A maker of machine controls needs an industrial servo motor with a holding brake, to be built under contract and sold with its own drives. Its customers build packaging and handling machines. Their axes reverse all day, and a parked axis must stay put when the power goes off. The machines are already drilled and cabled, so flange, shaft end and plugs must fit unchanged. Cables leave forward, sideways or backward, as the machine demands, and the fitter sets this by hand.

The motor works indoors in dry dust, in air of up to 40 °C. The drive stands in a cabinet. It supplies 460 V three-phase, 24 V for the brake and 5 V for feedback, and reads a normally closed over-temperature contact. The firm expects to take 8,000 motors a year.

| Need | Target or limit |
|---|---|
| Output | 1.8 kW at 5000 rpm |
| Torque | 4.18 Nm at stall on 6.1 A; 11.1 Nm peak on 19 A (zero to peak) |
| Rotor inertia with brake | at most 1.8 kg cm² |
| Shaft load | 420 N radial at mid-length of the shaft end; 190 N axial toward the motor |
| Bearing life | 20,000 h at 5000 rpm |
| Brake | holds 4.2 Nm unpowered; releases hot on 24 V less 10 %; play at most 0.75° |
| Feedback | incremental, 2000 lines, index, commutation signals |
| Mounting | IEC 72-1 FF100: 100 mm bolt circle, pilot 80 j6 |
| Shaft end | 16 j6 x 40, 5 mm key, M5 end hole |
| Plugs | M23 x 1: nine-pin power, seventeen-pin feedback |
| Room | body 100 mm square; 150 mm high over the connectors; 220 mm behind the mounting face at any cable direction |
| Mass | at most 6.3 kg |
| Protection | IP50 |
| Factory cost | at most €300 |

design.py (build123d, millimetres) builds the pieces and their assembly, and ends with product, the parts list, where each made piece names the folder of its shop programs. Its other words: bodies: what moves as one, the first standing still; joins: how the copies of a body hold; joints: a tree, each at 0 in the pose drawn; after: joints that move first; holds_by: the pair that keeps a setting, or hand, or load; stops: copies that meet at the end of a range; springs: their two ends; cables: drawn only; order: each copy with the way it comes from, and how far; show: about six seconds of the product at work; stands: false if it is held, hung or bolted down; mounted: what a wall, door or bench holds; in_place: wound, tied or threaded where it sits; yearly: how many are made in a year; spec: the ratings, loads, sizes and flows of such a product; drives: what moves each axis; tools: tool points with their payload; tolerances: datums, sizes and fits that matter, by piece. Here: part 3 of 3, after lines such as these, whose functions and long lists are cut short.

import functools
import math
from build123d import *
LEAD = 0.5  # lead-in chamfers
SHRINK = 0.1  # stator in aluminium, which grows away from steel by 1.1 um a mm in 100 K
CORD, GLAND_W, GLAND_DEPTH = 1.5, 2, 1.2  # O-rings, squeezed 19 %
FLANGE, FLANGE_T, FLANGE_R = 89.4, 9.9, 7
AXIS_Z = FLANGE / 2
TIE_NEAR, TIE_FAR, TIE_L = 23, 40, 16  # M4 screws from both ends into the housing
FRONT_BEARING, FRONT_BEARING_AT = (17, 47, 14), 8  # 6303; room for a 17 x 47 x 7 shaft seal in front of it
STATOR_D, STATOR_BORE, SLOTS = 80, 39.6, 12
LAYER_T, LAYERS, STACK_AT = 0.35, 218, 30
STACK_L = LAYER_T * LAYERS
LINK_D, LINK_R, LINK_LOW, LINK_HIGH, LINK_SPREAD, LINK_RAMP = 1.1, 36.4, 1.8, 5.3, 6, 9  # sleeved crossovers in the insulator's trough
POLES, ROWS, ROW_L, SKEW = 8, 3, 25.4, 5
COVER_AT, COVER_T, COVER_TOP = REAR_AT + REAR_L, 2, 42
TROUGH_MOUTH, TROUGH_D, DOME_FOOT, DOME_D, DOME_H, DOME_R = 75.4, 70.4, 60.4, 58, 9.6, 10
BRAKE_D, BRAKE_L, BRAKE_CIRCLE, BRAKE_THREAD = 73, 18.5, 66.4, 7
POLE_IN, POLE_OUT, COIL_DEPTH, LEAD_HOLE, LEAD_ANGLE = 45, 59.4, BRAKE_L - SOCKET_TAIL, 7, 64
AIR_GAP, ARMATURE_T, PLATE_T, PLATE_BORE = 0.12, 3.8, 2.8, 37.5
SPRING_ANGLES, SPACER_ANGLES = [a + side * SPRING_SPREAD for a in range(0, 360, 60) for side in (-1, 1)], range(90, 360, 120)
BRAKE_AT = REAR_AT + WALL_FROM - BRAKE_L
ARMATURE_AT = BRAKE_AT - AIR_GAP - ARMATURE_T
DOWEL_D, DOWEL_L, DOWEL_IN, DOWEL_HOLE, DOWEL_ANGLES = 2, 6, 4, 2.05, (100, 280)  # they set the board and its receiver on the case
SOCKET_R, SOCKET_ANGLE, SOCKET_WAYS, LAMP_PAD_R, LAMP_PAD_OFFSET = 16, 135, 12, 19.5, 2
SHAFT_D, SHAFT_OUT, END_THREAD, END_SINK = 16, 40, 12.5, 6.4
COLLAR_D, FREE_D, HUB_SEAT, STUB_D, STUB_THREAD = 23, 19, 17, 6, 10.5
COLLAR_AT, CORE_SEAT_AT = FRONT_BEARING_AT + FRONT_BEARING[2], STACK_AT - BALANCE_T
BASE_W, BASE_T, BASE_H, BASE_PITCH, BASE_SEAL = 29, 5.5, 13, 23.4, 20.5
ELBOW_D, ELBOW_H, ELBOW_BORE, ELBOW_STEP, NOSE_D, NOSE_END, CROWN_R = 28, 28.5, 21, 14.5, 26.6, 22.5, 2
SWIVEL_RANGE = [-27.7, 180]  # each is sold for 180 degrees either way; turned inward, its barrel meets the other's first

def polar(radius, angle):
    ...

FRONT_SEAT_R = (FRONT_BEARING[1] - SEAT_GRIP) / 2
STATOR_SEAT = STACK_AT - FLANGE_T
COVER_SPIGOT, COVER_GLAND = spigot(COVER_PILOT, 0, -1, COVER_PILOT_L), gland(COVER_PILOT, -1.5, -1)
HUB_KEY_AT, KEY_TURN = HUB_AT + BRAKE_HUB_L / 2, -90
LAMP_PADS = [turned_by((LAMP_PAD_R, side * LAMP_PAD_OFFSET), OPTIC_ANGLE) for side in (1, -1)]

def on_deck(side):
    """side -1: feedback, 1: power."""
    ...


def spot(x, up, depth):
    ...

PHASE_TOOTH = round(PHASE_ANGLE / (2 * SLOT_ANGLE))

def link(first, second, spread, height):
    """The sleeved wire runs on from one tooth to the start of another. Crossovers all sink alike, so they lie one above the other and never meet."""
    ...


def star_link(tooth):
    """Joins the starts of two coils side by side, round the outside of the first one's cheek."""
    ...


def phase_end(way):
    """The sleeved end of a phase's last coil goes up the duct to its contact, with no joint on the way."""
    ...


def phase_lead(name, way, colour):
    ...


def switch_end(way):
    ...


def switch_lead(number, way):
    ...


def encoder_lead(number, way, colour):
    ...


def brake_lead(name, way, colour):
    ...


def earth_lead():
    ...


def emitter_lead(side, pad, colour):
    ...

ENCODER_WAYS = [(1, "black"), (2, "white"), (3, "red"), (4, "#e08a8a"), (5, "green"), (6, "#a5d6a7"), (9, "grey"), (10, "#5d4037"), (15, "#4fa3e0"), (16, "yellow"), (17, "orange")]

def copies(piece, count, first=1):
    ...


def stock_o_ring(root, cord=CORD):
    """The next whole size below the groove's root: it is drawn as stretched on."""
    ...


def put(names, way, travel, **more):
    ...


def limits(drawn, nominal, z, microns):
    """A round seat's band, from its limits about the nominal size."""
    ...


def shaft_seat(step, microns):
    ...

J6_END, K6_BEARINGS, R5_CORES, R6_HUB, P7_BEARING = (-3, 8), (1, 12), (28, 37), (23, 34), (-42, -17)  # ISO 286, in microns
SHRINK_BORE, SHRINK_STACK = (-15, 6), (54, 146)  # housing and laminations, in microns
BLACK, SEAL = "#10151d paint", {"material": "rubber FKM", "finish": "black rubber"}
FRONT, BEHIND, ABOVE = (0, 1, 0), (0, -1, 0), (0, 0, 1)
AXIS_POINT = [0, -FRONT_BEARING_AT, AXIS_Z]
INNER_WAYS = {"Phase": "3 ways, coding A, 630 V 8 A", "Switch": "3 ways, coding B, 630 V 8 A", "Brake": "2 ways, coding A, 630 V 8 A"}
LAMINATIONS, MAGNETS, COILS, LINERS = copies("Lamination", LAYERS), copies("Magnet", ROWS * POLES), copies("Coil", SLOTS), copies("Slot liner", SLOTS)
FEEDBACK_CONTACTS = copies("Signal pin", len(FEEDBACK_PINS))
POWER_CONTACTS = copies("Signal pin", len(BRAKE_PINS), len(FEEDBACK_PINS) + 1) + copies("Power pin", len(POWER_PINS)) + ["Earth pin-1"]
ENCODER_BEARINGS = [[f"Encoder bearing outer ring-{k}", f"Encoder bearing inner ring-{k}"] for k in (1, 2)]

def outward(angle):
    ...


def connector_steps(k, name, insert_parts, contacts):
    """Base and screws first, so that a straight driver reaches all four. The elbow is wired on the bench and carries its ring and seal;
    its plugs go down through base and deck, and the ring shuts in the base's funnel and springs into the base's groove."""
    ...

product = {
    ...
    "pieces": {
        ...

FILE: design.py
        "Cover seal": {"bought": stock_o_ring(2 * COVER_GLAND[0]), **SEAL},
        "Base seal": {"bought": f"ORING {BASE_SEAL}x{CORD}", **SEAL},
        "Swivel seal": {"bought": stock_o_ring(ELBOW_BORE - 1.6, 1), **SEAL},
        # the machine screws come with a locking patch on their threads, the earth screw apart
        "Tie screw": {"bought": f"ISO4762 M4x{TIE_L}", "finish": BLACK},
        "Cover screw": {"bought": "TAPPING 3.5x9.5", "finish": BLACK},
        "Connector screw": {"bought": "ISO7045 M3x10", "finish": BLACK},
        "Plate screw": {"bought": "ISO7380 M3x16"},
        "Brake screw": {"bought": "ISO4762 M3x10"},
        "Clip screw": {"bought": "ISO7045 M3x10"},
        "Flexure screw": {"bought": "ISO7045 M2x4"},
        "Board screw": {"bought": "ISO7045 M2x5"},
        "Board dowel": {"bought": f"ISO2338 {DOWEL_D}x{DOWEL_L}"},
        "Earth screw": {"bought": "ISO7045 M4x6"},
        "Encoder washer": {"bought": "ISO7089 M6"},
        "Encoder nut": {"bought": "ISO7040 M6"},
    },
    "bodies": {
        "frame": ["Housing-1"],
        # the friction disc also floats along its splines, within the air gap
        "rotor": ["Shaft-1", "Key-1", *copies("Rotor core", ROWS), *MAGNETS, "Rotor band-1", *copies("Balance ring", 2), "Front bearing inner ring-1", "Rear bearing inner ring-1", "Hub key-1", "Brake hub-1",
                  *copies("Skew pin", ROWS - 1), "Support ring-1", "Friction disc-1", "Encoder quill-1", *copies("Encoder bearing inner ring", 2), "Code disc-1", "Encoder washer-1", "Encoder nut-1"],
        "armature": ["Armature-1"],
        "feedback elbow": ["Connector elbow-1", "Swivel seal-1", "Feedback barrel-1", "Feedback insert-1", *FEEDBACK_CONTACTS],
        "power elbow": ["Connector elbow-2", "Swivel seal-2", "Power barrel-1", "Power insert-1", "Earth clip-1", *POWER_CONTACTS],
    },
    "joins": [
        *[[name, under, "glue"] for under, name in zip(LAMINATIONS, LAMINATIONS[1:])],  # phosphated against eddy currents, glued sheet to sheet and cured on a mandrel
        *[[name, "Housing-1", "press"] for name in LAMINATIONS],  # the hot housing is shrunk over the bonded stack
        *[[name, "Potting-1", "glue"] for name in (*COILS, *LINERS, *copies("End insulator", 2), "Phase duct-1", "Switch duct-1", "Housing-1")],
        *[[name, duct, "glue"] for name, duct in (("Phase socket-1", "Phase duct-1"), ("Switch socket-1", "Switch duct-1"), ("Thermal switch-1", "Switch duct-1"))],
        ["Front bearing outer ring-1", "Front shield-1", "press"],
        ["Front bearing outer ring-1", "Front shield-1", "glue"],
        *[[name, "Housing-1", "glue"] for name in (*copies("Warning label", 2), "Rating label-1")],
        *[[name, "Shaft-1", "press"] for name in (*copies("Rotor core", ROWS), *copies("Balance ring", 2), "Front bearing inner ring-1", "Rear bearing inner ring-1", "Brake hub-1", "Key-1")],
        *[[f"Skew pin-{k}", f"Rotor core-{row}", "press"] for k in range(1, ROWS) for row in (k, k + 1)],
        *[[name, f"Rotor core-{k // POLES + 1}", "glue"] for k, name in enumerate(MAGNETS)],
        *[["Rotor band-1", name, "glue"] for name in MAGNETS],
        *[[f"Balance ring-{k}", f"Rotor core-{row}", "glue"] for k, row in ((1, 1), (2, ROWS))],  # hot brass loses part of its grip on the shaft
        *[[f"Swivel ring-{k}", f"Connector base-{k}", "snap"] for k in (1, 2)],
        *[[name, "Brake body-1", "glue"] for name in ("Brake coil-1", "Brake socket-1")],
        *[[name, "Encoder case-1", how] for name in copies("Board dowel", len(DOWEL_ANGLES)) for how in ("press", "glue")],  # m6 in H7, set with retaining compound
        *[[outer, "Encoder case-1", "glue"] for outer, _ in ENCODER_BEARINGS],
        *[[inner, "Encoder quill-1", "glue"] for _, inner in ENCODER_BEARINGS],
        ["Code disc-1", "Encoder quill-1", "glue"],
        ["Emitter-1", "Encoder case-1", "glue"],
        ["Receiver-1", "Encoder board-1", "solder"],
        ["Encoder socket-1", "Encoder board-1", "solder"],
        *[[f"{name} plug-1", f"{name} socket-1", "press"] for name in ("Encoder", *INNER_WAYS)],  # a friction lock that fingers part
        # barrels, inserts and contacts latch in the bought receptacles by clips of their own
        ["Feedback barrel-1", "Connector elbow-1", "press"],
        ["Power barrel-1", "Connector elbow-2", "press"],
        ["Feedback insert-1", "Feedback barrel-1", "press"],
        ["Power insert-1", "Power barrel-1", "press"],
        *[[name, "Feedback insert-1", "press"] for name in FEEDBACK_CONTACTS],
        *[[name, "Power insert-1", "press"] for name in POWER_CONTACTS],
    ],
    "joints": [
        {"name": "brake", "type": "slide", "on": "frame", "moves": "armature", "at": [0, -ARMATURE_AT, AXIS_Z], "axis": BEHIND, "range": [0, AIR_GAP]},
        {"name": "shaft", "type": "hinge", "on": "frame", "moves": "rotor", "at": AXIS_POINT, "axis": FRONT, "after": {"brake": AIR_GAP}},
        *[{"name": f"{name} swivel", "type": "hinge", "on": "frame", "moves": f"{name} elbow", "at": list(on_deck(side).position), "axis": [0, 0, -side], "range": SWIVEL_RANGE, "holds_by": [f"Swivel seal-{k}", f"Connector base-{k}"]}
          for k, side, name in ((1, -1, "feedback"), (2, 1, "power"))],
    ],
    "stops": [
        {"joint": "brake", "at": 0, "between": ["Armature-1", "Friction disc-1"]},
        {"joint": "brake", "at": AIR_GAP, "between": ["Armature-1", "Brake body-1"]},
        *[{"joint": f"{name} swivel", "at": SWIVEL_RANGE[0], "between": ["Feedback barrel-1", "Power barrel-1"]} for name in ("feedback", "power")],
        *[{"joint": f"{name} swivel", "at": SWIVEL_RANGE[1], "between": [f"Connector elbow-{k}", f"Connector base-{k}"]} for k, name in ((1, "feedback"), (2, "power"))],
    ],
    "springs": [{"copy": f"Brake spring-{k}", "from": ["frame", list(spot(*polar(BRAKE_CIRCLE / 2, a), BRAKE_AT + COIL_DEPTH))], "to": ["armature", list(spot(*polar(BRAKE_CIRCLE / 2, a), BRAKE_AT - AIR_GAP))]}
                for k, a in enumerate(SPRING_ANGLES, 1)],
    # The ratings, at 6.1 A and 19 A zero to peak, hold with the magnets at their working heat of 115 C.
    "drives": [{"joint": "shaft", "by": ["Coil-1", "Magnet-1"], "rated": 4.18, "peak": 11.1, "speed": 5000 * 6, "brake": True}],
    "tools": [{"on": "Shaft-1", "at": [0, SHAFT_OUT / 2, AXIS_Z], "payload_kg": 42}],  # no payload but the rated radial load, 420 N at the middle of the shaft end
    # Rails, all from the servo drive in its cabinet, which fuses them, switches the brake and takes the stop button (safe torque off):
    #   460 V three-phase, 6.1 A (19 A peak): power pins A, B, C, 0.75 mm2 leads, phase plug, coils 1, 2, 3, four coils in series a phase, star point
    #   protective earth: power pin D, its leaf to the connector's shell, 0.75 mm2 lead, lug on the rear housing
    #   24 V 0.6 A: power pins F, G, brake plug, brake coil
    #   5 V 0.2 A: feedback pins 9, 10, encoder plug ways 7, 8; the board feeds the emitter, 20 mA
    #   encoder A, B, index pairs: feedback pins 1 to 6; commutation: pins 15 to 17; thermal switch: pins 13, 14, switch plug
    # Each phase is wound from one length of wire; its only joints are the star point, brazed and sleeved before potting, and the crimp in its socket.
    "cables": [
        *[phase_lead(name, way, colour) for name, way, colour in (("A", -1, "#6d4c33"), ("B", 0, "black"), ("C", 1, "#2457a6"))],
        *[phase_end(way) for way in (-1, 0, 1)],
        *[link(tooth, tooth + 3, LINK_SPREAD, LINK_HIGH) for tooth in range(PHASE_TOOTH + 2, PHASE_TOOTH + SLOTS - 1)],
        *[star_link(PHASE_TOOTH + k) for k in (2, 3)],
        earth_lead(),
        brake_lead("F", -1, "white"),
        brake_lead("G", 1, "black"),
        *[cable for number, way in ((13, -1), (14, 1)) for cable in (switch_lead(number, way), switch_end(way))],
        *[encoder_lead(number, way, colour) for way, (number, colour) in enumerate(ENCODER_WAYS, 1)],
        emitter_lead(1, LAMP_PADS[0], "orange"),
        emitter_lead(-1, LAMP_PADS[1], "green"),
    ],
    "order": [
        {"put": ["Housing-1"]},
        {"group": "stator", "steps": [
            {"put": LAMINATIONS[:1]},
            *[put(name, BEHIND, 1) for name in LAMINATIONS[1:]],
            put(LINERS, BEHIND, 85),
            put("End insulator-1", FRONT, 10),
            put("End insulator-2", BEHIND, 10),
            {"put": COILS, "in_place": "wound"},
        ]},
        put("@stator", BEHIND, 120),
        # Both ducts go in once the housing has cooled and stands in the potting tool; the three crimped phase ends latch in their socket.
        {"group": "phase outlet", "steps": [{"put": ["Phase duct-1"]}, put("Phase socket-1", BEHIND, 10)]},
        put("@phase outlet", BEHIND, 30),
        {"group": "sensor", "steps": [{"put": ["Switch duct-1"]}, put("Thermal switch-1", BEHIND, 30), put("Switch socket-1", BEHIND, 10)]},
        put("@sensor", BEHIND, 30),
        {"put": ["Potting-1"], "in_place": "poured"},  # the potting tool holds both ducts by their sockets

        {"group": "rotor", "steps": [
            {"put": ["Shaft-1"]},
            {"group": "core", "steps": [{"put": ["Rotor core-1"]}, *[put(name, BEHIND, 10) for k in range(1, ROWS) for name in (f"Skew pin-{k}", f"Rotor core-{k + 1}")]]},
            *[put(name, BEHIND, 150) for name in ("Balance ring-1", "@core", "Balance ring-2")],
            *[put(name, outward(k // POLES * SKEW + 360 / POLES * k), 10) for k, name in enumerate(MAGNETS)],
            {"put": ["Rotor band-1"], "in_place": "wound"},
            put("Hub key-1", outward(90 + KEY_TURN), 10),
            put("Brake hub-1", BEHIND, 70),
            put("Support ring-1", BEHIND, 45),
            put(["Rear bearing outer ring-1", "Rear bearing cage and shields-1", "Rear bearing inner ring-1"], BEHIND, 45),
            {"group": "front end", "steps": [
                {"put": ["Front shield-1"]},
                put(["Front bearing outer ring-1", "Front bearing cage and shields-1", "Front bearing inner ring-1"], FRONT, 30),
                put("Bore circlip-1", FRONT, 15),
                put("Front seal-1", BEHIND, 15),
            ]},
            put("@front end", FRONT, 70),
        ]},
        put("@rotor", FRONT, 180),
        put(copies("Tie screw", 4), FRONT, 25),
        {"group": "rear end", "steps": [
            {"put": ["Rear housing-1"]},
            put("Wave spring-1", FRONT, 25),
            {"group": "brake", "steps": [
                {"put": ["Brake body-1"]},
                put("Brake coil-1", FRONT, 20),
                put("Brake socket-1", BEHIND, 10),
                put(copies("Brake spring", len(SPRING_ANGLES)), FRONT, 20),
                put("Armature-1", FRONT, 10),
                put(copies("Spacer", 3), FRONT, 10),
                put("Friction disc-1", FRONT, 10),  # centred on a mandrel in the bearing's seat
                put("Brake plate-1", FRONT, 10),
                put(copies("Plate screw", 3), FRONT, 20),
            ]},
            put("@brake", FRONT, 25),
            put(copies("Brake screw", 3), BEHIND, 35),
            put("Rear seal-1", FRONT, 20),
        ]},
        # It slides on by hand, one fit after the other: the ducts clock it 33 from home, the bearing is in its seat at 12,
        # the spigot enters at 5, and at 4.4 the chamfered splines meet, which a turn of the shaft lines up.
        put("@rear end", BEHIND, 65),
        put(copies("Tie screw", 4, 5), BEHIND, 50),
        *connector_steps(1, "feedback", ["Feedback insert-1"], FEEDBACK_CONTACTS),
        *connector_steps(2, "power", ["Power insert-1", "Earth clip-1"], POWER_CONTACTS),
        put([f"{name} plug-1" for name in INNER_WAYS], BEHIND, 8),
        *[put(f"Earth {name}-1", BEHIND, 30) for name in ("lug", "washer", "screw")],
        {"group": "encoder", "steps": [
            {"put": ["Encoder case-1"]},
            *[put(pair, BEHIND, 20) for pair in ENCODER_BEARINGS],  # the first is bonded against the lip, the second flush with the boss
            put("Emitter-1", BEHIND, 15),
            put("Encoder quill-1", BEHIND, 25),  # a weight of 25 N pushes the first inner ring toward the collar while its glue cures: the pair runs back to back, without play
            put("Code disc-1", BEHIND, 10),  # turned on its bearings under a microscope and nudged true before the glue is cured
            put(copies("Board dowel", len(DOWEL_ANGLES)), BEHIND, 10),
            {"group": "board", "steps": [{"put": ["Encoder board-1"]}, put("Receiver-1", FRONT, 5), put("Encoder socket-1", BEHIND, 5)]},
            put("@board", BEHIND, 10),
            put(copies("Board screw", 3), BEHIND, 10),
            {"group": "tether", "steps": [{"put": ["Mounting ring-1"]}, put("Flexure-1", BEHIND, 5), put(copies("Flexure screw", 2), BEHIND, 8)]},
            put("@tether", FRONT, 12),
            put(copies("Flexure screw", 2, 3), FRONT, 12),
        ]},
        put("@encoder", BEHIND, 35),
        put("Encoder washer-1", BEHIND, 10),
        put("Encoder nut-1", BEHIND, 10),
        *[{"put": [f"Ring clip-{k}"], "path": [[2 * side, 0, 0], [0, -25, 0]]} for k, side in ((1, 1), (2, -1))],
        put(copies("Clip screw", 2), BEHIND, 25),
        put("Encoder plug-1", outward(SOCKET_ANGLE), 10),
        {"group": "cover", "steps": [{"put": ["Cover-1"]}, put("Cover seal-1", FRONT, 10)]},
        put("@cover", BEHIND, 20),
        put(copies("Cover screw", 4), BEHIND, 20),
        put("Key-1", outward(90 + KEY_TURN), 10),
        put("Warning label-1", (-1, 0, 0), 10),
        put("Warning label-2", (1, 0, 0), 10),
        put("Rating label-1", (0, 0, -1), 10),
    ],
    "show": [
        {"move": {"feedback swivel": 120, "power swivel": 120}, "seconds": 1},
        {"move": {"brake": AIR_GAP}, "seconds": 0.3},
        {"move": {"shaft": 1080}, "seconds": 1.8},
        {"move": {"shaft": 630}, "seconds": 1},
        {"move": {"shaft": 720}, "seconds": 0.6},
        {"move": {"brake": 0}, "seconds": 0.3},
        {"move": {"feedback swivel": 0, "power swivel": 0}, "seconds": 1},
    ],
    "tolerances": {
        "Shaft": {"datums": [[COLLAR_D / 2 - 2 * LEAD, 0, COLLAR_AT], shaft_seat(3, R5_CORES)["at"]],
                  "features": [shaft_seat(0, J6_END), shaft_seat(1, K6_BEARINGS), shaft_seat(3, R5_CORES), shaft_seat(5, R6_HUB), shaft_seat(7, K6_BEARINGS)]},
        "Front shield": {"features": [limits(2 * FRONT_SEAT_R, FRONT_BEARING[1], FRONT_BEARING_AT + FRONT_BEARING[2] / 2, P7_BEARING)]},
        "Housing": {"features": [limits(STATOR_D, STATOR_D, STATOR_SEAT + STACK_L / 2, SHRINK_BORE)]},
        "Lamination": {"features": [limits(STATOR_D + SHRINK, STATOR_D, LAYER_T / 2, SHRINK_STACK)]},
    },
    "stands": False,
    "mounted": ["Front shield-1"],
    "spec": {
        "size": [FLANGE, SHAFT_OUT + COVER_AT + DOME_H, 132],
        "grams": 5600,
        "volts": 460,
        "watts": 1800,
        "ip": 50,
        "mates": [["Front shield-1", "PCD 100"], ["Shaft-1", "M5"]],
        "loads": [{"on": "Shaft-1", "newtons": 420, "way": [0, 0, -1], "at": [0, SHAFT_OUT / 2, AXIS_Z]}, {"on": "Shaft-1", "newtons": 190, "way": BEHIND, "at": [0, SHAFT_OUT, AXIS_Z]}, {"joint": "shaft", "newton_metres": 11.1}],
    },
}
